**Background**

Chemical distributors, paint plants and workshops move full steel drums between floor, pallet and spill tray. Tipping and rolling them by hand injures backs and spills product. They need a manual stacker lift for upright drums that one person can push, steer and pump, with no power supply. It is a middle-priced product, bought for years of daily use.

**Goals**

- Pick up one drum of up to 300 kg by its top rim, without a hand on the drum.
- Set it down on anything up to 400 mm high. Letting go must leave both hands free for the controls.
- Hold the drum at any height with the controls released.
- Reach full lift in at most 45 strokes, with at most 200 N at the grip.
- Lower at no more than 0.15 m/s, whatever the load.
- Lift 110% of the rated load, but refuse more than 125%.

**Constraints**

- Drums: 585 mm across, 750 to 900 mm tall; rims 10 to 24 mm high and up to 22 mm thick, closing ring included.
- It must pass either side of a pallet or tray 800 mm wide that can't be entered from below.
- With the lift down and the handle upright: at most 1100 mm long, 1250 mm wide and 1500 mm high.
- Mass at most 125 kg.
- Smooth, level floors; wet, washed-down and unheated stores.
- 400 a year.
- The maker is a general steel fabricator with cutting, bending, welding, turning and milling. Regular suppliers cover castings, forgings, plastic and rubber mouldings, springs, heat treatment, coatings, hydraulic parts, bearings and fasteners. Its steel stockist carries inch sizes.

The designer's answer:

**Where the drum's weight falls**

A drum resting against the front of the lift has its centre about 372 mm ahead of the mast. A counterbalanced truck with its front axle under the mast and its steered wheels 207 mm behind would need 300 × 372 / 207 = 540 kg at the back. The 125 kg limit rules that out. Legs under the load are ruled out too, as the tray is closed below. So two legs straddle the pallet, with rollers 667 mm ahead of the mast. The drum's centre then lies 295 mm inside the rollers.

The rollers take 66% of the drum's weight, 0.975 kN each. That twists the crossbeam with 0.975 kN × 667 mm = 650 Nm. A 63.5 mm square tube with 4 mm walls sees about 23 MPa. The legs are flat box sections, 120.65 × 50.8 × 6.35 mm, with windows for polyamide rollers 80 mm across.

**A ram that is also the steering axis**

A short cylinder with a chain would halve the stroke, but needs twice the force, and chain, pulleys and anchors. A direct ram is simpler, and the height limit allows it.

Between the uprights the ram would stand closer to the load, but a fixed pump would then need a hose or linkage to a steered tiller. I put the ram on the steering axis, 207 mm behind the mast. Pump, tiller and both steered wheels turn as one, and a ball on the ram's head lets them turn under the carriage. The ram sinks into a hollow steering stem between the wheels; this saves 120 mm of height above the pump body.

The price is a larger tilting moment on the carriage: 2.94 kN × (372 + 207) mm = 1.7 kNm.

**Mast and carriage**

Four rollers, 310 mm apart in height, take this moment: 1.7 kNm / 0.31 m = 5.5 kN a pair, or 2.75 kN each. Each runs on a 6004 bearing. The uprights are channels, 63.5 × 41.3 × 6.35 mm. Each carries 0.85 kNm on a section modulus of 15.7 cm³, so 54 MPa. The loaded flanges spread slightly and push the rollers inward; a lip on each roller takes that thrust, and a circlip holds it the other way.

At full lift the upper rollers are still 98 mm below the mast's top at 1330 mm, so the mast needn't telescope.

The carriage is two crossmembers joined by a column. Its worst case is a tall drum: (5.5 − 1.5) kN × 292 mm = 1.17 kNm, about 120 MPa in a 44.45 mm tube with 6.35 mm walls. S355 carries that well.

**Taking a rim without hands**

A belly clamp needs wide arms and must suit the drum's hoops. A rim clamp needs only one small head, so I choose that. A plain hook and hand latch would break the no-hands goal.

The hook sinks inside the rim and rests there on two shelves. Its sleeve can rise 38 mm on the post while the jaw goes on down outside the rim and flicks in under it. The drum's weight on the jaw's tip then presses the rim's wall against the hook. The belly leans on a curved, rubber-faced rest of 288 mm radius. On the shortest drum, hook and rest each take 2.94 kN × 288 / 413 = 2.1 kN. The jaw's squeeze adds about 2.4 kN at the hook's lip.

To let go, the operator lowers the clamp onto the rim and pushes a lever down. A spring passes centre and holds the jaw open, leaving both hands free. As the clamp rises the hook falls back, and its ramp throws the jaw shut for the next drum.

Two pins set the clamp on the post, at eight heights 23 mm apart. That spans 161 mm, against 150 mm between the shortest and tallest drums.

**Strokes against hand force**

Drum, carriage and ram weigh about 3.16 kN. On a 25.4 mm ram that is 62 bar; I allow 67 with seal friction. The tiller swings 60 degrees and drives an 18 mm plunger 31.7 mm through a roller on a 32 mm arm. One stroke lifts 31.7 × 253 / 507 = 15.8 mm, so 600 mm takes 38 strokes. A 16 mm plunger would need 48, over the limit. A 30 mm one would need about 200 N before friction.

With 18 mm, the plunger's 1.7 kN and the return spring's 0.5 kN act at 32 mm, against a grip 839 mm from the pivot: about 85 N before friction.

**Holding and letting down**

A poppet holds the oil under the ram. The relief ball lies on the plunger's side of it, so a leaking relief can't drop the drum. It is set to 77 bar.

One control lever has three places: lift, neutral for towing, and lower. A plain throttle would let a full drum fall faster than an empty carriage. A bought pressure-compensated insert of 4 l/min gives 66.7 cm³/s / 5.07 cm² = 0.13 m/s.

**Making 400 a year**

This volume suits sawn stock, laser-cut plate and welding jigs. Frame and carriage are hot-dip galvanized for the wet store, so closed tubes need vent holes and bearing seats are masked. The clamp is zinc plated. The pump body is milled from plate, with straight drilled oil ways and screw plugs; its valve seats are reamed after welding. The ram is hard ground bar, tapped in its soft core, with a turned head screwed on.

Only the steered wheels justify patterns and moulds: sand-cast iron cores with polyurethane treads. Load rollers are turned from polyamide bar, with knurled steel liners for the bearings. Bearings, bushes, seals, valve balls, flow insert, pull rod with chain, and fasteners are bought.

**Putting it together**

1. Weld and coat frame, carriage, clamp, pump and tiller.
2. Fit the load rollers to the legs.
3. Fit valves, crank, plunger, ram and gland to the pump, then the tiller seat, steering bridge and wheels.
4. Lower the frame over the pump unit and bolt it up.
5. Lower the carriage into the mast and over the ram; fit the socket screw and mast stops.
6. Slide the clamp on the post, cap the post and pin the clamp.
7. Link the chain, screw on the tiller and set the crank's screw.
8. Fill, bleed and test.

**Check against the brief**

*Load:* to be tested. The members worked above carry 300 kg with plenty in hand, but the hook sleeve's 4 mm front wall, behind the hook's backing plate, is in doubt; its bending has to be worked out before release, and the first clamp gets a proof load.

*Set-down height:* met, about 515 mm against 400. Of the 600 mm, up to 40 goes on hole pitch and the jaw's swing, and 45 on lifting the hook clear.

*Drum range:* met on nominal sizes only. On a 750 mm drum the lower edge of a 24 mm closing ring is 726 mm above the floor. With the carriage down, the jaw's tip swings in at 668 + 55 = 723 mm, and the hook has risen 35 of its 38 mm. The 3 mm under the ring must cover the tolerances of wheels, welds, ram and pins; these have still to be added up, and the tower lengthened if they come to more. The tower is long enough for this: one 10 mm shorter would hold the carriage 10 mm higher, and the jaw would miss rings more than about 17 mm high.

*Hands-free clamping and release, and holding at height:* to be tested on real drums.

*Strokes:* met, 38 against 45. *Hand force:* about 85 N before friction; to be tested. *Lowering speed:* 0.13 m/s at the insert's nominal flow. The limit of 0.15 m/s allows 4.56 l/min, so its tolerance has to be settled with the supplier. *Overload:* at 77 bar the ram pushes 3.9 kN. Less about 0.22 kN for carriage and ram, that lifts 125% of the rated load without friction, or about 117% with 0.24 kN of seal friction. The first is a hair over the upper limit, so the setting must come down to about 75 bar, for 122% and 114%, and is then to be tested.

*Pallet:* met. The legs stand 845 mm apart, but axle ends reduce this to 828 mm, against 800.

*Size:* met, at 1088 × 1104 × 1330 mm against 1100 × 1250 × 1500. *Mass:* estimated at 110 kg dry; to be weighed. *Wet stores:* coatings are chosen for them; to be tested, as is the pump with cold oil. *Years of daily use:* not shown; the buyer must name the lifts a day, then weld fatigue and clamp wear can be worked out. *Pushing and steering by one person:* to be tried with a full drum. *Price class:* not costed.

Weak spots that I don't accept:

- With a drum pumped right up, its centre up to 580 + 450 = 1030 mm above the floor, a stop of about 295 / 1030 = 0.29 g brings the drum's own weight to the tipping line, so it travels low. Legs 100 mm shorter would save about 3 kg, but reach that line at 0.19 g. A tipping test must show that 0.29 g is enough.
- The need for a parking brake is missed, so it suits level floors only. It needs a foot brake on both steered wheels, with a pedal that stays under the pump. Its shoes, its lock and the pedal's travel have still to be worked out. The model below has no brake, and this must be put right before it is released.

Weak spots that I accept:

- Steering stops at 68 degrees each way.
- The legs end 725 mm ahead of the mast, the drum at 372 + 293 = 665 mm, so drums must stand 60 mm clear of a wall behind them.
- Lowering can't be feathered, only inched.
- The return spring reaches about 770 MPa and must be shot-peened.
- The crank passes that spring at only 1.7 mm.

design.py (build123d, millimetres) builds the pieces and their assembly, and ends with product, the parts list, where each made piece names the folder of its shop programs. Its other words: bodies: what moves as one, the first standing still; joins: how the copies of a body hold; joints: a tree, each at 0 in the pose drawn; stops: copies that meet at the end of a range; loops: pins that close a linkage; couples: gears, screws, belts and cables; followers: pushed along until they touch; rolls: how it runs on the floor; springs: their two ends; cables: drawn only; order: each copy with the way it comes from, and how far; show: about six seconds of the product at work; along: threaded on before the wire is fixed; carries: the load of its use; yearly: how many are made in a year; spec: the ratings, loads, sizes and flows of such a product. Part 1 of 3:

FILE: design.py
"""Hand-pumped hydraulic drum lifter with automatic rim clamp: 300 kg, 600 mm lift."""
from math import cos, degrees, hypot, radians, sin, sqrt, tan

from build123d import *


HEIGHT, CLEAR, LIFT = 1330, 845, 600
RAISED = 110  # the carriage stands so far above its lowest place
THIN, LIGHT, PLATE, STOUT, THICK, HEAVY = 3.04, 4.76, 6.35, 7.94, 9.53, 12.7  # stock plate
WALL, CORNER, VENT = 4, 6, 10  # box sections, and their holes for the zinc bath
HEAVY_WALL, HEAVY_CORNER = 6.35, 7  # box sections of legs, crossmembers, column and arm
PLAY, EDGE = 0.5, 0.5  # between moving plates; chamfer on turned ends
POINT = tan(radians(31))  # length of a drill's point, per mm of radius

# Frame
BEAM, BEAM_Z = 63.5, 16
LEG_W, LEG_H, LEG_Z, LEG_REACH, NOSE = 120.65, 50.8, 19, 725, 35
WINDOW_Y, WINDOW_W, WINDOW_L, WINDOW_R = -665, 106, 86, 8
ROLLER_D, ROLLER_W, ROLLER_Y = 80, 100, -667
MAST_X, FLANGE, MAST_WALL = 191, 41.275, 6.35
BAR_D, BAR_WALL, BAR_X, BAR_Y, BAR_Z, BAR_R, BAR_VENT = 28.575, 2.5, 171, 270, 1303, 72, 50
TIE_H, TIE_X, TIE_Z, TIE_R, TIE_BEND = 25.4, 156, 675, 30, 42  # it passes behind the cylinder, clear of the carriage
MAST_STOP_Y, MAST_STOP_D, MAST_STOP_L = 14, 13, 10  # a screw in each channel keeps the carriage in
SIDE_X, BOLT_Z = 172, 50
SIDE_OUTLINE = [(BEAM / 2, 20), (246, 20, 25), (246, 214, 5), (121, 413, 5), (BEAM / 2, 413), (BEAM / 2, 365),
                (157, 196, 8), (157, 102, 8), (BEAM / 2, 102)]
BEAM_L, BEAM_TOP, LEG_X = CLEAR + 2 * LEG_W, BEAM_Z + BEAM, (CLEAR + LEG_W) / 2
LEG_L = LEG_REACH - BEAM / 2 - LEG_H / 2 * tan(radians(NOSE))  # along its axis
AXLE_D, BEARING_D, BEARING_W, BEARING_BACK = 20, 42, 12, 36  # seats for 6004 bearings
AXLE_HEAD_D, AXLE_HEAD, AXLE_L, SPACER_D, SPACER_L = 37.5, 4, 134, 26, 3.2
LINER_D, LINER_L, AXLE_PLAY = 48, 15, 0.03  # a steel liner round each bearing of a load roller; the standing axle slides through both
COTTER_D, COTTER_AT = 4, LEG_W + 5.5
KEY_AT = 14.5  # the pin that keeps the axle from turning
RING_GROOVE, RING_SLOT, RING_T = 19, 1.3, 1.2  # DIN 471 for a 20 shaft

# Steering
STEER_Y, WHEEL_D, WHEEL_W, WHEEL_X, TREAD, STEER = 207, 180, 50, 38, 8, 68
HUB_D, RIM, WEB, RIBS, RIB_H, DRAFT, OUTER_SEAT = 62, 7, 6, 5, 20, 2, 18
BRIDGE_Z, BRIDGE_T, BRIDGE_W, BRIDGE_FLAT = 190, 25.4, 96, 70
HANGER_W, HANGER_Z, HANGER_EYE, GUIDE_W, GUIDE_H, GUIDE_Z = 44.45, 26, 26, 15, 40, 140
STEM_D, STEM_Z, THRUST_D, THRUST_H, THRUST_RACE, THRUST_SEAT = 40, 68, 60, 13, 9, 6  # thrust bearing 51108
STEM_BUSH_D, STEM_BUSH_L, STEM_SPIGOT_D, STEM_SPIGOT = 46, 18, 44, 3
STEM_GROOVE, STEM_SLOT, STEM_RING_T, SHIM = 37.5, 1.85, 1.75, 1  # DIN 471 for a 40 shaft
AXLE_MID_D, AXLE_END, AXLE_PIN = 25, 86, 6
CAP_GROOVE, CAP_SLOT, CAP_DEPTH = 43, 2, 4.5  # the hub cap snaps in here
STOP_D, STOP_L = 15.875, 26  # steering stop under the pump; it leaves a finger's room between grip and mast
BRIDGE_L, BRIDGE_TOP, THRUST_SEAT_D = 2 * SIDE_X - PLAY, BRIDGE_Z + BRIDGE_T, THRUST_D - 0.01
THRUST_Z, STEM_RING_Z = BRIDGE_TOP - THRUST_SEAT, BRIDGE_Z - SHIM - 0.3
WHEEL_RING_X = WHEEL_X + WHEEL_W - OUTER_SEAT + BEARING_W + 0.1
BRIDGE_TAPER = (BRIDGE_W - HANGER_W) / (BRIDGE_L - 2 * HEAVY - BRIDGE_FLAT)
STOP_Y = (BRIDGE_W + BRIDGE_FLAT * BRIDGE_TAPER + STOP_D * hypot(1, BRIDGE_TAPER)) / 2 / (cos(radians(STEER)) + BRIDGE_TAPER * sin(radians(STEER)))
TIE_APEX = STEER_Y - BEAM / 2 + TIE_R / sin(radians(TIE_BEND))
TIE_KNEE = TIE_APEX - TIE_X / tan(radians(TIE_BEND))

# Carriage
CROSS_H, CROSS_D, CROSS_L, UPPER_Z, LOWER_Z, CROSS_VENT_X = 57.15, 50.8, 273, 727.5, 417, 122
COLUMN, POST, POST_TOP, ARM_H, TOWER_Y = 44.45, 50.8, 1187, 50.8, 138
HEAD_W, HEAD_Y, HEAD_L, HEAD_Z, BALL_D, SOCKET_D = 60, 115, 115, 918, 16, 12
CUP_D, CUP_WALL, CUP_L, CUP_SCREW = 38.1, 5.5, 22, 7  # round the ram's head, which a screw keeps in it
STUB_DROP, STUB_D, STUB_SHOULDER, STUB_L = 10, 25, 14, 31
GUIDE_D, GUIDE_L, GUIDE_LIP = 49, 20, 4  # on a 6004 bearing
GUIDE_GROOVE, GUIDE_SLOT, GUIDE_RING_T = 44.5, 1.85, 1.75  # DIN 472 for a 42 bore
GLIDE_D, GLIDE_T, GLIDE_PEG_D, GLIDE_PEG, GLIDE_SHIM = 18, 5.5, 8, 12, 1.6  # side pads, set to the mast with 0 to 2 washers each
REST_R, REST_Y, REST_Z, REST_H, REST_ARC, PAD, BRACKET_W = 288, -80, 408, 38, 49, 6, 50
PIN_D, PIN_Z, PIN_PITCH, PIN_HOLES = 10, 811, 23, 9
UPPER_TOP, STUB_X = UPPER_Z + CROSS_H / 2, CROSS_L / 2 + THICK
ARM_L, STUB_RING = TOWER_Y + COLUMN / 2 + 5 - CROSS_D / 2, STUB_SHOULDER + BEARING_W + 0.1
GUIDE_RING = GUIDE_LIP + BEARING_W + 0.1
MAST_STOP_Z = UPPER_Z - STUB_DROP + LIFT - RAISED + sqrt((GUIDE_D + MAST_STOP_D)**2 / 4 - MAST_STOP_Y**2) + 2

# Clamp, for rims 10 to 24 high and up to 22 thick. The hook sinks inside the rim and rests there, its sleeve sliding on the greased post,
# while the jaw goes on down past the rim and flicks in under it. The drum's weight then closes the jaw on the wall, against the hook.
# To let go, the clamp is lowered onto the rim and the lever pushed down: the spring passes centre and holds the jaw open.
# As the clamp is pumped clear the hook falls back, and its ramp throws the jaw shut once the tip has passed the rim's lower edge.
SLEEVE, SLEEVE_Z, SLEEVE_L, HOOK_SLEEVE_L = 60.325, 763, 82, 91
FLOAT, FLOAT_GAP, PEG, PEG_Z = 38, 2.5, 12.7, 846  # the hook's travel, the room beside it, and the square peg that ends it
SHELF_W, SHELF_Y, SHELF_Z, GUSSET_H, GUSSET_L = 126, -95, 825, 55, 54
HOOK_W, HOOK_H, HOOK_Y, HOOK_T, HOOK_R, HOOK_LIP = 35, 23, -88, 13, 8, 24
HOOK_LEAD, HOOK_LEAD_ANGLE, THROAT, RAMP, RAMP_END, SHANK_H = 11, 30, 11, 50, -10, 51
RAMP_KNEE, RAMP_TOP = -20, 28  # the steep ramp takes the jaw over centre, and its flatter top drives it on
HEEL_RELIEF, SHELF_RELIEF, SHELF_NOTCH = 3.5, 6, -21  # cheeks and jaw stay clear however both sleeves twist on the post
JAW_W, JAW_Y, JAW_Z, JAW_TOP, JAW_LAND, JAW_HEEL, JAW_WASHER = 32, -50, 778, 43, 7, 24, 2.5
JAW_OVER, JAW_TRIP, JAW_CENTRE, JAW_SWING = -3.2, 22, 40, 44  # heel on the sleeve, back on the ramp, spring on centre, nape on the sleeve
SHAFT_D, SHAFT_HEAD_D, SHAFT_HEAD, CHEEK_R, JAW_SCREW_ANGLE, JAW_SCREW_TIP = 12, 15, 44, 13, 32, 3
JAW_BUSH_D, JAW_BUSH_L = 14, 8  # PTFE-lined; bushes and ramp are greased
LEVER_D, LEVER_L, LEVER_X, LEVER_OUT, LEVER_SLANT = 9.525, 140, -63, 10, 33  # it passes outside the height pins and is worked from behind the mast
ANCHOR_D, ANCHOR_NECK, ANCHOR_END, ANCHOR_FAR, ANCHOR_NEAR, ANCHOR_ANGLE = 5, 3.2, 3, 40, 20, 16  # pins of the jaw's spring
PIN_HEAD_D, PIN_HEAD, PIN_L, CLIP_D, CLIP_AT = 15, 34, 86, 2.5, 79
GRIP_L, GRIP_W, GRIP_H, GRIP_Z, GRIP_BOLT, GRIP_FOOT = 81, 60, 77, 837, 52, (24, -37)
JAW_BACK, JAW_TIP, CHEEK_X, HOOK_REACH = -JAW_Y - SLEEVE / 2, JAW_Y - HOOK_Y, JAW_W / 2 + JAW_WASHER + PLAY, HOOK_Y + SLEEVE / 2
SLEEVE_TOP, SHAFT_X, ANCHOR_X, PEG_L = SLEEVE_Z + SLEEVE_L, CHEEK_X + STOUT + PLAY, CHEEK_X + 20, SLEEVE - CORNER
SHANK = [(-STOUT, SHANK_H), (-STOUT - 3, SHANK_H), (-STOUT - 12, HOOK_H, HOOK_R)]


def swung(y, z, angle):
    """Where a point of the jaw lies when it is opened so far."""
    return Vector(y, z).rotate(Axis.Z, -angle)


CHEEK_ANCHOR, JAW_ANCHOR = swung(0, ANCHOR_FAR, ANCHOR_ANGLE), swung(0, -ANCHOR_NEAR, ANCHOR_ANGLE - JAW_CENTRE)
JAW_SCREW_WAY, LEVER_WAY = swung(1, 0, -JAW_SCREW_ANGLE), swung(1, 0, -LEVER_SLANT)

# Pump; y counts from the steering axis. The plunger draws oil past the inlet ball and drives it past the poppet under the ram,
# 16 mm of lift a stroke at 67 bar. The relief ball, on the plunger's side of the poppet, opens at 77 bar.
# The release pin first lifts the inlet ball (neutral), then the poppet; the throttle holds the descent to 0.13 m/s, loaded or empty.
# The three seats are reamed after welding and coined with a ball. The reservoir takes 2 l of oil, grade 46; the cylinder is bled at the loosened gland.
BODY_D, BODY_Z, BODY_H, BODY_ROUND, NOSE_X, NOSE_Y, NOSE_R = 146.05, 230, 40, 10, 56, 150, 12
TANK_WALL, TANK_H, LID_T, LID_H, LID_FLAT, LID_SLOPE, LID_R = 2.7, 205, 2.66, 36, 25, 20, 12
NECK_D, NECK_WALL, NECK_X, NECK_Y, NECK_Z, NECK_L, NECK_THREAD = 22.225, 2.9, -32, 35, 485, 80, 18
RAM_D, TUBE_D, TUBE_WALL, TUBE_SOCKET, WELL_D, WELL_Z = 25.4, 38.1, 3, 6, 32, 110  # the ram sinks into the hollow stem
FOOT_D, FOOT_BOLT_H, RAM_THREAD, DIMPLE_D, DIMPLE = 30, 6.4, 10, 16.5, 7
KNOB_D, KNOB_NECK_D, KNOB_NECK, KNOB_FLATS, KNOB_STUD = 25, 21, 7.5, 19, 16  # the ram's head
TOP_D, TOP_L, TOP_SOCKET, GLAND_THREAD, GLAND_NOSE, GLAND_HEAD = 47, 40, 10, 36, 19, 22
GLAND_BORE, GLAND_GUIDE_D, GLAND_GUIDE, GLAND_FLATS = 25.5, 31, 20, 41
RAM_SEAL_D, PLUNGER_SEAL_D = 31.75, 24  # grooves for U-cups and wipers 1 x 1.25 in and 18 x 24
SEAL_AT, SEAL_SLOT, WIPER_AT, WIPER_SLOT = 18, 5.3, 6.5, 4  # below the mouth
LEAD, LEAD_ANGLE, MOUTH_D, MOUTH_ANGLE = 1.8, 15, 9.4, 30  # lead-ins for the seals on ram and plunger, and in the release pin's bore
FINE, RELIEF, COPPER = 1.5, 3.15, 2  # pitch of the fine threads, their undercut, their sealing rings
PLUNGER_D, PLUNGER_Y, PLUNGER_L, PLUNGER_HEAD_D, PLUNGER_HEAD = 18, 126, 69, 28, 4
BARREL_D, BARREL_L, BARREL_THREAD, BARREL_NOSE, BARREL_FLATS, PIT = 34.5, 44, 27, 12, 30, 16
CAP_D, CAP_T, CAP_SPIGOT_D, CAP_SPIGOT, FLATS_H = 44, 3.5, 36, 4, 10
GALLERY_Z, LOAD_X, PUMP_X, TANK_X, VALVE_Y, RELIEF_Y, PORT_Y = 13, -15, 6.5, 26, 96, 121, 50  # oil ways
CHAMBER_D, CHAMBER_X, DELIVERY_D, INLET_X, INLET_D, VALVE_BALL = 14.5, -4, 7, 13, 4.5, 6
LOAD_D, LOAD_THREAD, THROTTLE_THREAD, THROTTLE_Y, THROTTLE_DEPTH = 11, 18, 16, 87, 21
THROTTLE_D, THROTTLE_L, THROTTLE_THREAD_L, THROTTLE_NOSE_D = 4, 20, 12, 13  # its nose is tightened on the step of the gallery
RELIEF_X, RELIEF_BORE, RELIEF_D, ADJUSTER_X = 13, 8.5, 4.5, 44
POPPET_D, POPPET_HEAD, POPPET_TAIL_D, POPPET_TAIL, NEEDLE_D = 10, 4, 6, 26, 2.5
VALVE_GAP, NEUTRAL_GAP, VALVE_LIFT = 1, 2.5, 3  # from release pin to ball, from ball to poppet, from poppet to plug
PLUG_THREAD, PLUG_D, PLUG_HEAD, PLUG_L, PLUG_BOSS_D, PLUG_THREAD_L, PLUG_FLATS, PLUG_RING = 16, 22, 7, 32, 12, 16, 19, 1.5
TANK_THREAD, PUMP_THREAD, SMALL_RING = 14, 10, 1  # each gallery is shut by a screw plug DIN 908, tightened on a copper ring
TANK_PLUG, LOAD_PLUG, PUMP_PLUG = (TANK_THREAD, 12, 19, 3, 6), (LOAD_THREAD, 12, 23, 4, 8), (PUMP_THREAD, 8, 14, 3, 5)  # thread, length, collar, its height, key
RELEASE_D, RELEASE_X, RELEASE_L, RELEASE_HEAD_D, RELEASE_HEAD, RELEASE_TRAVEL = 8, 30, 43, 14, 3, 6.5
RELEASE_GROOVE, RELEASE_SLOT, RELEASE_SEAL = 5.6, 2, 16  # O-ring 5.5 x 1.5
LUG_X, LUG_Y, CRANK_Z, CRANK_PIN, CRANK_BUSH, CRANK_LEG = 38.5, 101, 282, 8, 10, (6, 18)
BODY_TOP, VALVE_Z, CRANK_X = BODY_Z + BODY_H, BODY_Z + GALLERY_Z, LUG_X + HEAVY / 2
SETTING_Z = VALVE_Z + 2  # the tip of the crank's screw sweeps across the middle of the release pin
RAM_Z = WELL_Z + FOOT_BOLT_H + LIGHT + RAISED
GLAND_Z = RAM_Z + LIFT - RAISED + GLAND_GUIDE + GLAND_NOSE  # its shoulder
TOP_Z, TUBE_Z = GLAND_Z - COPPER - TOP_L, BODY_TOP - TUBE_SOCKET
BALL_Z = HEAD_Z - sqrt(BALL_D**2 - SOCKET_D**2) / 2
KNOB_Z = HEAD_Z - CUP_L + CUP_SCREW - KNOB_NECK / 2
RAM_L, KNOB_H = KNOB_Z - RAM_Z, BALL_Z - BALL_D / 2 * hypot(1, POINT) + DIMPLE_D / 2 * POINT + DIMPLE - KNOB_Z
DELIVERY_SEAT = CHAMBER_X + (CHAMBER_D - DELIVERY_D) / 2 * POINT
INLET_BALL = INLET_X + (DELIVERY_D - INLET_D) / 2 * POINT - sqrt(VALVE_BALL**2 - INLET_D**2) / 2
RELIEF_BALL = RELIEF_X - (RELIEF_BORE - RELIEF_D) / 2 * POINT + sqrt(VALVE_BALL**2 - RELIEF_D**2) / 2
POPPET_NOSE = INLET_BALL - VALVE_BALL / 2 - NEUTRAL_GAP - DELIVERY_SEAT
RELEASE_NOSE = RELEASE_X - INLET_BALL - VALVE_BALL / 2 - VALVE_GAP
RELEASE_END = RELEASE_X + RELEASE_L + RELEASE_HEAD
THROTTLE_SEAT = THROTTLE_Y - THROTTLE_DEPTH - (THROTTLE_THREAD - FINE - THROTTLE_NOSE_D) / 2 * POINT
PLUG_TIP = PLUG_L - PLUG_RING - NOSE_X
PLUG_BORE = PLUG_TIP - (DELIVERY_SEAT - POPPET_HEAD - POPPET_TAIL) + VALVE_LIFT

# Tiller. The control lever rests down for lift, is held at neutral by a detent, and springs back to neutral from lowering.
PIVOT_Y, PIVOT_Z, PIVOT_D, PIVOT_BUSH_D, SWING = VALVE_Y, 362, 16, 18, 60
CAM_ARM, CAM_ANGLE, CAM_D, CAM_PIN, CAM_PIN_L, CAM_PLAY, CAM_BUSH_D, CAM_BUSH_L = 32, 22, 26, 12, 100, 0.6, 14, 20
LUG_TOP, LUG_REAR, HOLD_DOWN = 27, 46, (11, -21)  # a bar through both lugs holds the spring down while the seat is fitted
CHAIN_D, CHAIN_EYE, CHAIN_WAY, CHAIN_MOUTH, CHAIN_TILT, CRANK_TIP, CRANK_TIP_H = 4, 4.5, 7, 10, 20, 7, 9
END_D, END_HEAD, END_THREAD, END_L = 6, 8, 4, 16  # the chain's threaded end stands upright in the crank, within its thickness
SEAT_W, SEAT_FRONT, SEAT_REAR, SEAT_UP, CHAIN_HOLE = 76, -19, 43, 26, 16
TILLER_W, TILLER_D, TILLER_WALL, TILLER_R, TILLER_TOP = 31.75, 38.1, 2, 4, 1215
SCREWS, STAY_X, STAY_H = [(-28, -2), (28, -2), (0, 33)], 11, 104  # the stays are welded on their outer faces only
LOOP_D, LOOP_WALL, LOOP_Z, LOOP_X, LOOP_R, LOOP_BEND = 25.4, 2, 1201, 97, 85, 141
CONTROL_X, CONTROL_Z, CONTROL_H, CONTROL_PIN, CHAIN_ARM, NEUTRAL, PULL, SLOT_W = 4, 1123, 14, 6, 14, 11, 26, 7.2
DETENT_R, DETENT_STEP, DETENT_BALL, BLOCK_D, BLOCK_L, BLOCK_PIN, BLOCK_POCKET = 16.6, 1.1, 8, 27.4, 42, 35, 24
TILLER_Y, SEAT_Z = STEER_Y + PIVOT_Y, PIVOT_Z + SEAT_UP
TILLER_Z, BLOCK_Z, DETENT_Z = SEAT_Z + HEAVY + STOUT, CONTROL_Z + DETENT_R + 1, CONTROL_Z + DETENT_R + DETENT_BALL / 2
DETENT_SEAT = DETENT_Z + sqrt(DETENT_BALL**2 - 5.5**2) / 2
CAM = (CAM_ARM * cos(radians(CAM_ANGLE)), CAM_ARM * sin(radians(CAM_ANGLE)))
CAM_L, STROKE = SEAT_W - 2 * STOUT - 2 * PLAY, CAM[1] + CAM_ARM * sin(radians(SWING - CAM_ANGLE))
PLUNGER_Z = PIVOT_Z + CAM[1] - CAM_D / 2 - PLUNGER_HEAD  # under its head
LOOP_LEG = (LOOP_X + LOOP_R * sin(radians(LOOP_BEND)) - TILLER_W / 2 + LOOP_D / 2 * sin(radians(LOOP_BEND))) / -cos(radians(LOOP_BEND)) + 2
SLOT_END = sqrt(SLOT_W**2 - PLATE**2) / 2  # the slot's round ends stop the control lever
SLOT = (-CONTROL_H / 2 + SLOT_END, CONTROL_H / 2 / cos(radians(PULL)) + (CONTROL_X + TILLER_W / 2) * tan(radians(PULL)) - SLOT_END)

# Springs: wire, outside diameter, active coils, free length, fitted length
RETURN_SPRING = (5, 47, 6.5, 110, PLUNGER_Z - CAP_T - BODY_TOP)  # shot-peened; 19 Nm on the lowered tiller, whose weight and friction take 16.5
DELIVERY_SPRING = (0.7, 8.5, 7, 26, DELIVERY_SEAT - POPPET_HEAD - PLUG_TIP)
INLET_SPRING = (0.3, 4.6, 8, 13, INLET_BALL - sqrt(VALVE_BALL**2 - 4**2) / 2 - DELIVERY_SEAT - 1)
RELIEF_SPRING = (1.4, 7.6, 13, 38.1, ADJUSTER_X - RELIEF_BALL - sqrt(VALVE_BALL**2 - 4.8**2) / 2)
RELEASE_SPRING = (1.2, 12, 4, 22, RELEASE_X + RELEASE_L - NOSE_X)
DETENT_SPRING = (1, 7.5, 8, 27, BLOCK_Z + BLOCK_POCKET + 0.2 - DETENT_SEAT)
JAW_SPRING = (1.4, 10, 20, 37, (CHEEK_ANCHOR - JAW_ANCHOR).length - ANCHOR_D)  # it pulls

X, Y, Z, NX, NY, NZ = (1, 0, 0), (0, 1, 0), (0, 0, 1), (-1, 0, 0), (0, -1, 0), (0, 0, -1)
ON_END = (Align.CENTER, Align.CENTER, Align.MIN)
SIDES = (-1, 1)


def hole(at, along, d, depth, **more):
    """A drilled hole; more: ream, countersink, or tap with tap_depth and pitch."""
    return {"at": at, "along": along, "d": d, "depth": depth, **more}


def cross_hole(z, width, d, y=0, **more):
    """Right through a bar or tube, along its x."""
    return hole((width / 2, y, z), NX, d, width + 3, **more)


BEAM_HOLES = [hole((*at, BEAM_L / 2 + s * LEG_X), way, 2 * VENT, WALL + 1) for at, way in (((0, -BEAM / 2), Y), ((BEAM / 2, 0), NX)) for s in SIDES]
LEG_HOLES = [cross_hole(-ROLLER_Y - BEAM / 2, LEG_W, AXLE_D + PLAY, ROLLER_D / 2 - LEG_Z - LEG_H / 2),
             hole((-LEG_W / 2, ROLLER_D / 2 - LEG_Z - LEG_H / 2, -ROLLER_Y - BEAM / 2 - KEY_AT), X, COTTER_D + PLAY, HEAVY_WALL + 1)]

UPRIGHT_HOLES = [hole((MAST_STOP_Y, 0, MAST_STOP_Z - BEAM_TOP), Y, 6.8, MAST_WALL + 6, tap=8, tap_depth=MAST_WALL + 3)]
BAR_HOLES = [hole((s * BAR_X, BAR_VENT, -BAR_D / 2), Z, VENT, BAR_WALL + 2) for s in SIDES]
AXLE_HOLES = [hole((0, AXLE_D / 2, COTTER_AT), NY, COTTER_D, AXLE_D + 3), hole((KEY_AT, 0, -AXLE_HEAD), Z, COTTER_D, AXLE_HEAD + 1)]

CROSS_HOLES = [hole((0, CROSS_H / 2, CROSS_L / 2), NY, 2 * VENT, CROSS_H + 3)] + [
    hole((-CROSS_D / 2, -9, CROSS_L / 2 + s * CROSS_VENT_X), X, VENT, HEAVY_WALL + 1) for s in SIDES]
POST_HOLES = [cross_hole(PIN_Z - UPPER_TOP + k * PIN_PITCH, POST, PIN_D + PLAY) for k in range(PIN_HOLES)]
ARM_HOLES = [hole((0, ARM_H / 2, TOWER_Y - CROSS_D / 2), NY, 2 * VENT, HEAVY_WALL + 1)]
HEAD_HOLES = [hole((0, STEER_Y - HEAD_Y, HEAVY), NZ, SOCKET_D, HEAVY + 3)]
CUP_HOLES = [hole((CUP_D / 2, 0, CUP_SCREW), NX, 5, CUP_WALL + 5, tap=6, tap_depth=CUP_WALL + 3)]
SLEEVE_HOLES = [cross_hole(PIN_Z - SLEEVE_Z + k * PIN_PITCH, SLEEVE, PIN_D + PLAY) for k in (0, 1)]
CHEEK_HOLES = [hole((at.X, at.Y, STOUT), NZ, d, STOUT + 3, ream=True) for at, d in ((Vector(), JAW_BUSH_D), (CHEEK_ANCHOR, ANCHOR_D))]
JAW_HOLES = [hole((JAW_ANCHOR.X, JAW_ANCHOR.Y, JAW_W), NZ, ANCHOR_D, JAW_W + 3),
             hole(tuple(Vector(0, 0, JAW_W / 2) - JAW_SCREW_WAY * 14), tuple(JAW_SCREW_WAY), 4.2, 13, tap=5, tap_depth=11)]
SHAFT_HOLES = [hole(tuple(Vector(0, 0, SHAFT_X) - JAW_SCREW_WAY * SHAFT_D / 2), tuple(JAW_SCREW_WAY), 5.1, SHAFT_D / 2 - JAW_SCREW_TIP),
               hole(tuple(Vector(0, 0, LEVER_X + SHAFT_X) + LEVER_WAY * SHAFT_HEAD_D / 2), tuple(-LEVER_WAY), 9.7, SHAFT_HEAD_D + 3)]
PIN_HOLE = [cross_hole(CLIP_AT, PIN_D, CLIP_D + 0.3)]
GRIP_HOLES = [hole((GRIP_BOLT, GRIP_H, HEAVY / 2), NY, 6.8, 20, tap=8, tap_depth=16)]
STEM_HOLES = [cross_hole(WHEEL_D / 2 - STEM_Z, STEM_D, AXLE_MID_D, ream=True), hole((0, STEM_D / 2, WHEEL_D / 2 - STEM_Z), NY, AXLE_PIN, STEM_D + 3)]
WHEEL_AXLE_HOLES = [cross_hole(0, AXLE_MID_D, AXLE_PIN + 0.2)]  # the pin grips in both walls of the stem and passes through the axle
BODY_HOLES = [
    hole((TANK_X, NOSE_Y, GALLERY_Z), NY, 12.5, NOSE_Y - PORT_Y + 6, tap=TANK_THREAD, tap_depth=13, pitch=FINE),  # tank gallery
    hole((TANK_X, PORT_Y, BODY_H), NZ, 10, BODY_H - GALLERY_Z),  # from the reservoir
    hole((PUMP_X, NOSE_Y, GALLERY_Z), NY, 9, 13, tap=PUMP_THREAD, tap_depth=10, pitch=1),  # plug of the pump gallery
    hole((PUMP_X, NOSE_Y - 13, GALLERY_Z), NY, 5.5, NOSE_Y - 13 - VALVE_Y),  # pump gallery; its mouth leads the oil round the lifted inlet ball
    hole((PUMP_X, PLUNGER_Y, BODY_H - PIT), NZ, 5, BODY_H - PIT - GALLERY_Z),  # from the barrel
    hole((-NOSE_X, VALVE_Y, GALLERY_Z), X, CHAMBER_D, NOSE_X + CHAMBER_X, tap=PLUG_THREAD, tap_depth=18, pitch=FINE),  # delivery chamber
    hole((LOAD_X, NOSE_Y, GALLERY_Z), NY, LOAD_THREAD - FINE, NOSE_Y - THROTTLE_Y, tap=LOAD_THREAD, tap_depth=13, pitch=FINE),  # the throttle's way in
    hole((LOAD_X, THROTTLE_Y, GALLERY_Z), NY, THROTTLE_THREAD - FINE, THROTTLE_DEPTH, tap=THROTTLE_THREAD, tap_depth=17, pitch=FINE),  # throttle
    hole((LOAD_X, THROTTLE_Y - THROTTLE_DEPTH, GALLERY_Z), NY, LOAD_D, THROTTLE_Y - THROTTLE_DEPTH - 4),  # load gallery, to the cylinder
    hole((NOSE_X, RELIEF_Y, GALLERY_Z), NX, RELIEF_BORE, NOSE_X - RELIEF_X, tap=10, tap_depth=18)]  # relief chamber
VALVE_HOLES = [
    hole((CHAMBER_X, VALVE_Y, GALLERY_Z), X, DELIVERY_D, INLET_X - CHAMBER_X, ream=True),  # delivery seat and inlet chamber
    hole((INLET_X, VALVE_Y, GALLERY_Z), X, INLET_D, TANK_X - INLET_X - 2, ream=True),  # inlet seat
    hole((NOSE_X, VALVE_Y, GALLERY_Z), NX, RELEASE_D, NOSE_X - TANK_X + 2.5, ream=True),  # release pin
    hole((RELIEF_X, RELIEF_Y, GALLERY_Z), NX, RELIEF_D, RELIEF_X - PUMP_X, ream=True)]  # relief seat, from the pump gallery
LID_HOLES = [hole((NECK_X, -NECK_Y, -LID_T), Z, 22.5, LID_H - 8)]
NECK_HOLES = [hole((0, 0, NECK_L), NZ, NECK_THREAD - FINE, 20, tap=NECK_THREAD, tap_depth=15, pitch=FINE)]
RAM_HOLES = [hole((0, 0, z), way, 8.5, 24, tap=RAM_THREAD, tap_depth=19) for z, way in ((0, Z), (RAM_L, NZ))]
LUG_HOLES = [hole((LUG_REAR, CRANK_Z - PIVOT_Z, HEAVY / 2), NX, 6.6, PIVOT_Y + LUG_REAR - LUG_Y + 3), hole((*HOLD_DOWN, HEAVY), NZ, 6, HEAVY + 3)]
EYE_HOLES = [hole((0, LUG_TOP, HEAVY / 2), NY, 4.2, LUG_TOP - 2, tap=5, tap_depth=LUG_TOP - 5), hole((0, 0, HEAVY), NZ, PIVOT_D, HEAVY + 3, ream=True)]
CRANK_HOLES = [hole((0, 0, THICK), NZ, CRANK_PIN + 0.2, THICK + 3), hole((-CRANK_X, CRANK_TIP, THICK / 2), NY, CHAIN_EYE, CRANK_TIP_H + 3),
               hole((RELEASE_END - CRANK_X + CRANK_LEG[1], SETTING_Z - CRANK_Z, THICK / 2), NX, 5, 17, tap=6, tap_depth=15)]
CHAIN_UP = Vector(sin(radians(CHAIN_TILT)), cos(radians(CHAIN_TILT)))
PIVOT_HOLES = [hole(tuple(s * CHAIN_UP * PIVOT_D / 2), tuple(-s * CHAIN_UP), CHAIN_WAY, PIVOT_D / 2 + 1, countersink=CHAIN_MOUTH) for s in SIDES] + [
    hole((0, PIVOT_D / 2, CRANK_X), NY, 5.2, PIVOT_D + 3)]
SEAT_HOLES = [hole((*at, HEAVY), NZ, 6.8, HEAVY + 6, tap=8, tap_depth=HEAVY + 3) for at in SCREWS]
SEAT_CHEEK_HOLES = [hole((*at, STOUT), NZ, d, STOUT + 3, ream=True) for at, d in (((0, 0), PIVOT_BUSH_D), (CAM, CAM_PIN - 0.03))]
TILLER_HOLES = [hole((CONTROL_X, TILLER_D / 2, z - TILLER_Z), NY, CONTROL_PIN, TILLER_D + 3) for z in (CONTROL_Z, BLOCK_Z + BLOCK_PIN)]
BLOCK_HOLES = [hole((CONTROL_X, 0, 0), Z, DETENT_BALL + 0.2, BLOCK_POCKET), hole((CONTROL_X, BLOCK_D / 2, BLOCK_PIN), NY, CONTROL_PIN, BLOCK_D + 3)]
CONTROL_HOLES = [hole((x, 0, PLATE), NZ, d, PLATE + 3) for x, d in ((0, CONTROL_PIN + 0.2), (-CHAIN_ARM, CHAIN_EYE))]


# Features that many pieces share

def drill(holes):
    for h in holes:
        with Locations(Plane(h["at"], z_dir=h["along"])):
            Cylinder(h["d"] / 2, h["depth"], align=ON_END, mode=Mode.SUBTRACT)
            if "tap" in h:
                Cylinder(h["tap"] / 2, h["tap_depth"], align=ON_END, mode=Mode.SUBTRACT)
            if "countersink" in h:
                Cone(h["countersink"] / 2, 0, h["countersink"] / 2, align=ON_END, mode=Mode.SUBTRACT)
            with Locations((0, 0, h["depth"])):
                Cone(h["d"] / 2, 0, h["d"] / 2 * POINT, align=ON_END, mode=Mode.SUBTRACT)


def boss(d, start, end, mode=Mode.ADD):
    with Locations((0, 0, start)):
        Cylinder(d / 2, end - start, align=ON_END, mode=mode)


def bore(d, start, end):
    boss(d, start, end, Mode.SUBTRACT)


def groove(root, start, width):
    bore(root + 20, start, start + width)
    boss(root, start, start + width)


def rims(part, *heights):
    """The outermost circle at each height."""
    circles = part.edges().filter_by(GeomType.CIRCLE)
    return [circles.filter_by(lambda e: abs(e.arc_center.Z - z) < 0.001).sort_by(SortBy.RADIUS)[-1] for z in heights]


def flats(across, start, end):
    with Locations([(s * (across / 2 + 5), 0, start) for s in SIDES]):
        Box(10, 2 * across, end - start, align=ON_END, mode=Mode.SUBTRACT)


def seal_grooves(rod, outside, mouth):
    """(diameter, start, width) for a U-cup, a wiper and the wiper's lip."""
    return [(outside, mouth - SEAL_AT, SEAL_SLOT), (outside, mouth - WIPER_AT, WIPER_SLOT), ((rod + outside) / 2, mouth - WIPER_AT + WIPER_SLOT, WIPER_SLOT)]


def outline(corners):
    """A polygon in a sketch; a third number rounds that corner."""
    face = Face(Wire.make_polygon([c[:2] for c in corners]))
    for x, y, *r in corners:
        if r:
            face = face.fillet_2d(r[0], [face.vertices().sort_by_distance((x, y, 0))[0]])
    add(face)


def ring(corners):
    """A section of (radius, height), turned about z."""
    with BuildPart() as p:
        with BuildSketch(Plane.XZ):
            outline(corners)
        revolve(axis=Axis.Z)
    return p.part


def lead_in(d, start):
    """The cone that leads a rod's lower end into a seal."""
    return [(round(d / 2 - LEAD * tan(radians(LEAD_ANGLE)), 2), start), (d / 2, start + LEAD)]


def rod(d, start, end):
    return ring([(0, start), *lead_in(d, start), (d / 2, end), (0, end)])


def box_section(w, h, length, holes=(), wall=WALL, r=CORNER):
    with BuildPart() as p:
        with BuildSketch():
            RectangleRounded(w, h, r)
            RectangleRounded(w - 2 * wall, h - 2 * wall, r - wall, mode=Mode.SUBTRACT)
        extrude(amount=length)
        drill(holes)
    return p.part


def tube(outside, inside, length, holes=()):
    with BuildPart() as p:
        boss(outside, 0, length)
        if inside:
            bore(inside, 0, length)
        drill(holes)
    return p.part


def plate(corners, thickness, cut=(), holes=()):
    """A flat piece; cut: (x, y, diameter) of the openings that are cut with its outline."""
    with BuildPart() as p:
        with BuildSketch():
            outline(corners)
            for x, y, d in cut:
                with Locations((x, y)):
                    Circle(d / 2, mode=Mode.SUBTRACT)
        extrude(amount=thickness, dir=Z)
        drill(holes)
    return p.part


def oblong(x0, x1, y0, y1, r):
    return [(x0, y0, r), (x1, y0, r), (x1, y1, r), (x0, y1, r)]


def curved_strip(radius, thickness):
    with BuildPart() as p:
        with BuildSketch(Plane.YZ):
            with Locations((radius, 0)):
                Rectangle(thickness, REST_H, align=(Align.MIN, Align.CENTER))
        revolve(axis=Axis.Z, revolution_arc=REST_ARC)
    return p.part


def spring(wire, outside, coils, free, fitted):
    return tube(outside, outside - 2 * wire, fitted)


# Frame

def make_crossbeam():
    return box_section(BEAM, BEAM, BEAM_L, BEAM_HOLES)


def make_beam_cap():
    half = BEAM / 2 - 1
    return plate(oblong(-half, half, -half, half, CORNER - 1), THIN)


def make_leg():
    with BuildPart() as p:
        add(box_section(LEG_W, LEG_H, LEG_REACH, LEG_HOLES, HEAVY_WALL, HEAVY_CORNER))
        split(bisect_by=Plane((0, 0, LEG_L), z_dir=(0, sin(radians(NOSE)), -cos(radians(NOSE)))))
        with BuildSketch(Plane.XZ):
            with Locations((0, -WINDOW_Y - BEAM / 2)):
                RectangleRounded(WINDOW_W, WINDOW_L, WINDOW_R)
        extrude(amount=LEG_H, both=True, mode=Mode.SUBTRACT)
    return p.part


def make_upright():
    with BuildPart() as p:
        with BuildSketch():
            Rectangle(BEAM, FLANGE, align=(Align.CENTER, Align.MIN))
            with Locations((0, MAST_WALL)):
                Rectangle(BEAM - 2 * MAST_WALL, FLANGE, align=(Align.CENTER, Align.MIN), mode=Mode.SUBTRACT)
        extrude(amount=HEIGHT - BEAM_TOP)
        drill(UPRIGHT_HOLES)
    return p.part


def make_top_bar():
    with BuildPart() as p:
        with BuildLine():
            FilletPolyline((-BAR_X, 0), (-BAR_X, BAR_Y - BEAM / 2), (BAR_X, BAR_Y - BEAM / 2), (BAR_X, 0), radius=BAR_R)
        with BuildSketch(Plane((-BAR_X, 0, 0), z_dir=Y)):
            Circle(BAR_D / 2)
            Circle(BAR_D / 2 - BAR_WALL, mode=Mode.SUBTRACT)
        sweep()
        drill(BAR_HOLES)
    return p.part


def make_mast_tie():
    with BuildPart() as p:
        with BuildLine():
            FilletPolyline((-TIE_X, 0), (-TIE_X, TIE_KNEE), (0, TIE_APEX), (TIE_X, TIE_KNEE), (TIE_X, 0), radius=TIE_R)
        with BuildSketch(Plane((-TIE_X, 0, 0), x_dir=X, z_dir=Y)):
            Rectangle(PLATE, TIE_H)
        sweep()
    return p.part


def make_side_plate():
    return plate(SIDE_OUTLINE, THICK, [(STEER_Y, BOLT_Z, 13)])


def make_yoke_guide():  # keeps the hanger upright
    return plate(oblong(0, GUIDE_W, 0, GUIDE_H, 2), THICK)


def make_load_roller():
    with BuildPart() as p:
        boss(ROLLER_D, 0, ROLLER_W)
        chamfer(rims(p, 0, ROLLER_W), 2)
        bore(BEARING_BACK, 0, ROLLER_W)
        bore(LINER_D - 0.1, 0, LINER_L)
        bore(LINER_D - 0.1, ROLLER_W - LINER_L, ROLLER_W)
    return p.part


def make_bearing_liner():  # its straight knurl keeps its bite when the polyamide is warm and damp
    with BuildPart() as p:
        boss(LINER_D, -LINER_L, 0)
        chamfer(rims(p, -LINER_L), 2 * EDGE)
        bore(BEARING_BACK, -LINER_L, 0)
        bore(BEARING_D - 0.02, -BEARING_W, 0)
    return p.part


def make_roller_axle():
    with BuildPart() as p:
        boss(AXLE_HEAD_D, -AXLE_HEAD, 0)
        boss(AXLE_D - AXLE_PLAY, 0, AXLE_L)
        chamfer(rims(p, AXLE_L), 2 * EDGE)
        drill(AXLE_HOLES)
    return p.part


def make_spacer():
    return tube(SPACER_D, AXLE_D + PLAY, SPACER_L)


# Steering

def make_bridge():
    half = [(BRIDGE_FLAT / 2, -BRIDGE_W / 2, 30), (BRIDGE_L / 2 - HEAVY, -HANGER_W / 2, 30), (BRIDGE_L / 2, -HANGER_W / 2)]
    half += [(x, -y, *r) for x, y, *r in reversed(half)]
    with BuildPart() as p:
        add(plate(half + [(-x, -y, *r) for x, y, *r in half], BRIDGE_T))
        bore(STEM_BUSH_D, 0, BRIDGE_T)
        bore(THRUST_SEAT_D, BRIDGE_T - THRUST_SEAT, BRIDGE_T)
    return p.part


def make_hanger():  # the wheel axle goes in through its eye
    corners = [(-HANGER_W / 2, HANGER_Z, 10), (HANGER_W / 2, HANGER_Z, 10), (HANGER_W / 2, BRIDGE_Z), (-HANGER_W / 2, BRIDGE_Z)]
    return plate(corners, THICK, [(0, BOLT_Z, 13), (0, WHEEL_D / 2, HANGER_EYE)])

def make_stem():
    top, seat = BODY_Z - STEM_Z, THRUST_Z + THRUST_RACE - STEM_Z
    with BuildPart() as p:
        add(ring([(0, 0), (STEM_D / 2 - 0.03, 0), (STEM_D / 2 - 0.03, seat - LEAD), (STEM_D / 2, seat), (STEM_D / 2, top), (0, top)]))
        boss(THRUST_D, THRUST_Z + THRUST_H - STEM_Z, top)
        boss(STEM_SPIGOT_D - 0.2, top, top + STEM_SPIGOT - PLAY)
        chamfer(rims(p, 0), 2)
        groove(STEM_GROOVE, STEM_RING_Z - STEM_SLOT - STEM_Z, STEM_SLOT)
        bore(WELL_D, WELL_Z - STEM_Z, top + STEM_SPIGOT)
        drill(STEM_HOLES)
    return p.part


def make_steering_stop():
    return tube(STOP_D, 0, STOP_L)


def make_wheel_axle():
    with BuildPart() as p:
        boss(AXLE_D, -AXLE_END, AXLE_END)
        boss(AXLE_MID_D - 0.04, -WHEEL_X, WHEEL_X)
        chamfer(rims(p, -AXLE_END, AXLE_END), EDGE)
        for start in (-WHEEL_RING_X - RING_SLOT, WHEEL_RING_X):
            groove(RING_GROOVE, start, RING_SLOT)
        drill(WHEEL_AXLE_HOLES)
    return p.part


def make_wheel_core():
    mid, rim = WHEEL_W / 2, WHEEL_D / 2 - TREAD
    lean = (mid - WEB / 2) * tan(radians(DRAFT))
    side = [(HUB_D / 2, 0), (HUB_D / 2 + lean, mid - WEB / 2, 4), (rim - RIM - lean, mid - WEB / 2, 4), (rim - RIM, 0), (rim, 0)]
    with BuildPart() as p:
        with BuildSketch(Plane.XZ):
            outline([(0, 0)] + side + [(x, WHEEL_W - z, *r) for x, z, *r in reversed(side)] + [(0, WHEEL_W)])
        revolve(axis=Axis.Z)
        with BuildSketch(Plane.XY.offset(mid)):
            with PolarLocations((rim - RIM + HUB_D / 2) / 2, RIBS):
                Rectangle(rim - RIM - HUB_D / 2 + WEB, WEB + 1)
        extrude(amount=RIB_H, both=True, taper=DRAFT)
        fillet(p.edges(Select.NEW), 2)
        bore(BEARING_BACK, 0, WHEEL_W)
        bore(BEARING_D - 0.02, 0, BEARING_W)
        bore(BEARING_D - 0.02, WHEEL_W - OUTER_SEAT, WHEEL_W)
        bore(CAP_GROOVE, WHEEL_W - CAP_DEPTH, WHEEL_W - CAP_DEPTH + CAP_SLOT)
    return p.part


def make_tread():
    r = WHEEL_D / 2
    with BuildPart() as p:
        with BuildSketch(Plane.XZ):
            outline([(r - TREAD, 0), (r - 0.5, 0, 3), (r, WHEEL_W / 2, 300), (r - 0.5, WHEEL_W, 3), (r - TREAD, WHEEL_W)])
        revolve(axis=Axis.Z)
    return p.part


# Carriage

def make_crossmember():
    return box_section(CROSS_D, CROSS_H, CROSS_L, CROSS_HOLES, HEAVY_WALL, HEAVY_CORNER)


def make_end_plate():
    return plate(oblong(-CROSS_D / 2, CROSS_D / 2, -CROSS_H / 2, CROSS_H / 2, HEAVY_CORNER), THICK, [(0, -STUB_DROP, AXLE_D)])


def make_stub_axle():
    with BuildPart() as p:
        boss(AXLE_D - 0.3, -THICK + 2, 0)
        boss(STUB_D, 0, STUB_SHOULDER)
        boss(AXLE_D, STUB_SHOULDER, STUB_L)
        chamfer(rims(p, STUB_L), EDGE)
        groove(RING_GROOVE, STUB_RING, RING_SLOT)
        drill([hole((0, 0, STUB_L), NZ, GLIDE_PEG_D, GLIDE_PEG + 1)])
    return p.part


def make_side_pad():  # runs on the channel's web
    with BuildPart() as p:
        boss(GLIDE_PEG_D + 0.1, -GLIDE_PEG, 0)
        boss(GLIDE_D, 0, GLIDE_T)
        chamfer(rims(p, -GLIDE_PEG, GLIDE_T), 2 * EDGE)
    return p.part


def make_guide_roller():  # its lip faces the channel's web and takes the loaded flange's thrust; a circlip holds it the other way
    with BuildPart() as p:
        boss(GUIDE_D, 0, GUIDE_L)
        chamfer(rims(p, 0, GUIDE_L), 2 * EDGE)
        bore(BEARING_BACK, 0, GUIDE_L)
        bore(BEARING_D - 0.02, GUIDE_LIP, GUIDE_L)
        bore(GUIDE_GROOVE, GUIDE_RING, GUIDE_RING + GUIDE_SLOT)
    return p.part


def make_column():
    return box_section(COLUMN, COLUMN, UPPER_Z - LOWER_Z - CROSS_H, (), HEAVY_WALL, HEAVY_CORNER)


def make_post():
    return box_section(POST, POST, POST_TOP - UPPER_TOP, POST_HOLES)


def make_arm():
    return box_section(COLUMN, ARM_H, ARM_L, ARM_HOLES, HEAVY_WALL, HEAVY_CORNER)


def make_tower():
    return box_section(COLUMN, COLUMN, HEAD_Z - UPPER_TOP)


def make_head_plate():  # the ram's ball sits in its rear hole
    corners = [(-HEAD_W / 2, 0, 3), (HEAD_W / 2, 0, 3), (HEAD_W / 2, HEAD_L, 20), (-HEAD_W / 2, HEAD_L, 20)]
    return plate(corners, HEAVY, [(0, TOWER_Y - HEAD_Y, 14)], HEAD_HOLES)


def make_ram_socket():
    return tube(CUP_D, CUP_D - 2 * CUP_WALL, CUP_L, CUP_HOLES)


def make_rest_bracket():
    with BuildPart() as p:
        with BuildSketch():
            Rectangle(BRACKET_W, -REST_Y, align=(Align.CENTER, Align.MAX))
            with Locations((0, REST_Y + CROSS_D / 2 - REST_R)):
                Circle(REST_R + PAD + STOUT, mode=Mode.SUBTRACT)
        extrude(amount=HEAVY)
    return p.part


def make_drum_rest():
    return curved_strip(REST_R + PAD, STOUT)


def make_rest_pad():
    return curved_strip(REST_R, PAD)


# Clamp

def make_sleeve():
    return box_section(SLEEVE, SLEEVE, SLEEVE_L, SLEEVE_HOLES)


def make_hook_sleeve():
    return box_section(SLEEVE, SLEEVE, HOOK_SLEEVE_L)


def make_hook_peg():  # welded at both ends, it backs the sleeve's foot where the post presses; its middle runs in the grip web's notch
    with BuildPart() as p:
        Box(PEG, PEG, PEG_L, align=ON_END)
    return p.part


def make_rim_shelf():  # one on each side of the hook, welded to its lip and its shank; the jaw's tip swings in the notch between
    depth, side = SHELF_Y + SLEEVE / 2, HOOK_W / 2
    notch = [(side, SHELF_NOTCH), (side + SHELF_RELIEF, SHELF_NOTCH, 2), (side + SHELF_RELIEF, HOOK_REACH, 2), (side, HOOK_REACH)]
    return plate([(side, depth), (SHELF_W / 2, depth, 4), (SHELF_W / 2, -FLOAT_GAP, 4), (side, -FLOAT_GAP)] + notch, THICK)


def make_hook():
    front, slope, top_slope = HOOK_REACH - HOOK_T, tan(radians(RAMP)), tan(radians(RAMP_TOP))
    trip = swung(JAW_LAND - JAW_TIP, JAW_TOP, JAW_TRIP) + Vector(-JAW_BACK, JAW_Z - SHELF_Z)
    knee = trip.Y - (RAMP_KNEE - trip.X) * top_slope
    heel = knee - (RAMP_END - RAMP_KNEE) * slope
    lip = [(front, HOOK_H, 2 * HOOK_R), (front, -HOOK_LIP, 4), (HOOK_REACH - HOOK_LEAD * tan(radians(HOOK_LEAD_ANGLE)), -HOOK_LIP),
           (HOOK_REACH, HOOK_LEAD - HOOK_LIP), (HOOK_REACH, THROAT, HOOK_R)]
    ramp = [(trip.X - (THROAT - trip.Y) / top_slope, THROAT, HOOK_R), (RAMP_KNEE, knee, HOOK_R), (RAMP_END, heel), (-STOUT, heel)]
    with BuildPart() as p:
        add(plate(SHANK + lip + ramp, HOOK_W))
        with Locations((0, 0, 0), (0, 0, HOOK_W)):
            Box(-trip.X, -heel, 2 * HEEL_RELIEF, align=(Align.MAX, Align.MAX, Align.CENTER), mode=Mode.SUBTRACT)
    return p.part


def make_hook_plate():  # leads the hook's pull into the corners of its sleeve
    half = [((SLEEVE - CORNER) / 2, SLEEVE_TOP + 2 - SHELF_Z, 2), ((SLEEVE - CORNER) / 2, SHANK_H, 10), (STOUT, HOOK_H + GUSSET_H + 3, 4)]
    return plate(half + [(-x, z, r) for x, z, r in reversed(half)], STOUT)


def make_hook_gusset():
    top = HOOK_H + GUSSET_H
    return plate(SHANK + [(-GUSSET_L, HOOK_H), (-GUSSET_L, HOOK_H + 6), (-STOUT - 2, top), (-STOUT, top)], STOUT)


def make_jaw_cheek():
    top = SHELF_Z - JAW_Z - FLOAT_GAP
    return plate([(JAW_BACK, top), (2, top, 6), (-CHEEK_R, 6, CHEEK_R), (-CHEEK_R, -CHEEK_R, CHEEK_R), (JAW_BACK, -CHEEK_R)], STOUT, holes=CHEEK_HOLES)


def make_jaw():  # its tip closes on the hook; the heel stays clear of the sleeve unless the hook is up
    nape, heel = swung(JAW_BACK, 15, -JAW_SWING), JAW_BACK - 2 * PLAY
    corners = [(-JAW_TIP, JAW_TOP), (-JAW_TIP, JAW_TOP - 2), (-14, -2, 15), (0, -JAW_HEEL, 8), (heel, -JAW_HEEL, 6), (heel, -10),
               (nape.X, nape.Y), (JAW_LAND - JAW_TIP, JAW_TOP)]
    return plate(corners, JAW_W, [(0, 0, SHAFT_D)], JAW_HOLES)


def make_jaw_shaft():
    end = 2 * SHAFT_X + 1
    with BuildPart() as p:
        boss(SHAFT_HEAD_D, -SHAFT_HEAD, 0)
        boss(SHAFT_D - 0.08, 0, end)
        chamfer(rims(p, -SHAFT_HEAD, end), EDGE)
        drill(SHAFT_HOLES)
    return p.part


def make_release_lever():
    return tube(LEVER_D, 0, LEVER_L)


def make_height_pin():
    with BuildPart() as p:
        boss(PIN_HEAD_D, -PIN_HEAD, 0)
        boss(PIN_D, 0, PIN_L)
        chamfer(rims(p, -PIN_HEAD, PIN_L), 1.5)
        drill(PIN_HOLE)
    return p.part


def make_grip_web():  # its foot is welded to the lower sleeve
    low, high, deep = SLEEVE_TOP - GRIP_Z - 1, PEG_Z + PEG + FLOAT - GRIP_Z, PEG + FLOAT_GAP
    return plate([(0, GRIP_FOOT[1]), (*GRIP_FOOT, 4), (GRIP_FOOT[0], 0, 6), (GRIP_L, 0, 4), (GRIP_L, GRIP_H), (FLOAT_GAP, GRIP_H),
                  (FLOAT_GAP, high), (deep, high, 2), (deep, low, 2), (0, low)], HEAVY, holes=GRIP_HOLES)


def make_grip_plate():  # the hand lifts the clamp by it
    return plate(oblong(-GRIP_W / 2, GRIP_W / 2, FLOAT_GAP, GRIP_L, 4), PLATE, [(0, GRIP_BOLT, 9)])


def make_jaw_spring():
    return spring(*JAW_SPRING)


# Pump

def body_outline():
    with BuildSketch() as s:
        Circle(BODY_D / 2)
        outline([(-NOSE_X, 0), (NOSE_X, 0), (NOSE_X, NOSE_Y, NOSE_R), (-NOSE_X, NOSE_Y, NOSE_R)])
        fillet(s.vertices().filter_by_position(Axis.Y, 10, BODY_D / 2), NOSE_R)
    return s.sketch


def make_pump_body():
    with BuildPart() as p:
        extrude(body_outline(), BODY_H, dir=Z)
        with BuildLine() as front:
            CenterArc((0, 0), BODY_D / 2, 180, 180)
            for side in SIDES:
                Line((side * BODY_D / 2, 0), (side * BODY_D / 2, BODY_D / 3))
        with BuildSketch(Plane.XZ):
            with Locations((BODY_D / 2 - BODY_ROUND, BODY_ROUND)):
                Rectangle(2 * BODY_ROUND, 2 * BODY_ROUND, align=(Align.MIN, Align.MAX))
                Circle(BODY_ROUND, mode=Mode.SUBTRACT)
        sweep(path=front.wire(), mode=Mode.SUBTRACT)
        bore(WELL_D, 0, BODY_H)
        bore(TUBE_D + 0.2, BODY_H - TUBE_SOCKET, BODY_H)
        bore(STEM_SPIGOT_D, 0, STEM_SPIGOT)
        with Locations((0, PLUNGER_Y, BODY_H)):
            CounterBoreHole((BARREL_THREAD - FINE) / 2, BARREL_THREAD / 2, PIT - 2.5, PIT)
        with Locations(Plane((NOSE_X, VALVE_Y, GALLERY_Z), z_dir=NX)):
            Cone(MOUTH_D / 2, 0, MOUTH_D / 2 / tan(radians(MOUTH_ANGLE)), align=ON_END, mode=Mode.SUBTRACT)
        drill(BODY_HOLES + VALVE_HOLES)
    return p.part


def make_cylinder():
    return tube(TUBE_D, TUBE_D - 2 * TUBE_WALL, TOP_Z + TOP_SOCKET - TUBE_Z)


def make_cylinder_top():
    with BuildPart() as p:
        boss(TOP_D, 0, TOP_L)
        bore(GLAND_THREAD, 0, TOP_L)
        bore(TUBE_D + 0.2, 0, TOP_SOCKET)
    return p.part


def make_gland():
    with BuildPart() as p:
        boss(GLAND_GUIDE_D, -GLAND_NOSE - GLAND_GUIDE, 0)
        boss(GLAND_THREAD, -GLAND_NOSE, 0)
        boss(TOP_D, 0, GLAND_HEAD)
        chamfer(rims(p, -GLAND_NOSE, GLAND_HEAD), 1)
        groove(GLAND_THREAD - 2.3, -RELIEF, RELIEF)
        bore(GLAND_BORE, -GLAND_NOSE - GLAND_GUIDE, GLAND_HEAD)
        for d, start, width in seal_grooves(RAM_D, RAM_SEAL_D, GLAND_HEAD):
            bore(d, start, start + width)
        flats(GLAND_FLATS, GLAND_HEAD - FLATS_H, GLAND_HEAD)
    return p.part


def make_ram():  # the gland goes on from the foot
    with BuildPart() as p:
        add(rod(RAM_D, 0, RAM_L))
        drill(RAM_HOLES)
    return p.part


def make_ram_head():  # it carries the ball, and the socket screw reaches under its collar
    with BuildPart() as p:
        boss(RAM_THREAD, -KNOB_STUD, 0)
        boss(KNOB_NECK_D, 0, KNOB_NECK)
        flats(KNOB_FLATS, 0, KNOB_NECK)
        boss(KNOB_D, KNOB_NECK, KNOB_H)
        chamfer(rims(p, -KNOB_STUD), 1)
        groove(RAM_THREAD - 2.3, -RELIEF, RELIEF)
        drill([hole((0, 0, KNOB_H), NZ, DIMPLE_D, DIMPLE)])
    return p.part


def make_ram_stop():
    return tube(FOOT_D, 10.5, LIGHT)


def make_reservoir():
    return tube(BODY_D, BODY_D - 2 * TANK_WALL, TANK_H)


def lid_inside():
    r = BODY_D / 2 - LID_T
    with BuildSketch() as s:
        outline([(0, 0), (LID_FLAT, 0, LID_R), (r, (r - LID_FLAT) * tan(radians(LID_SLOPE)), LID_R), (r, LID_H), (0, LID_H)])
    return s.sketch
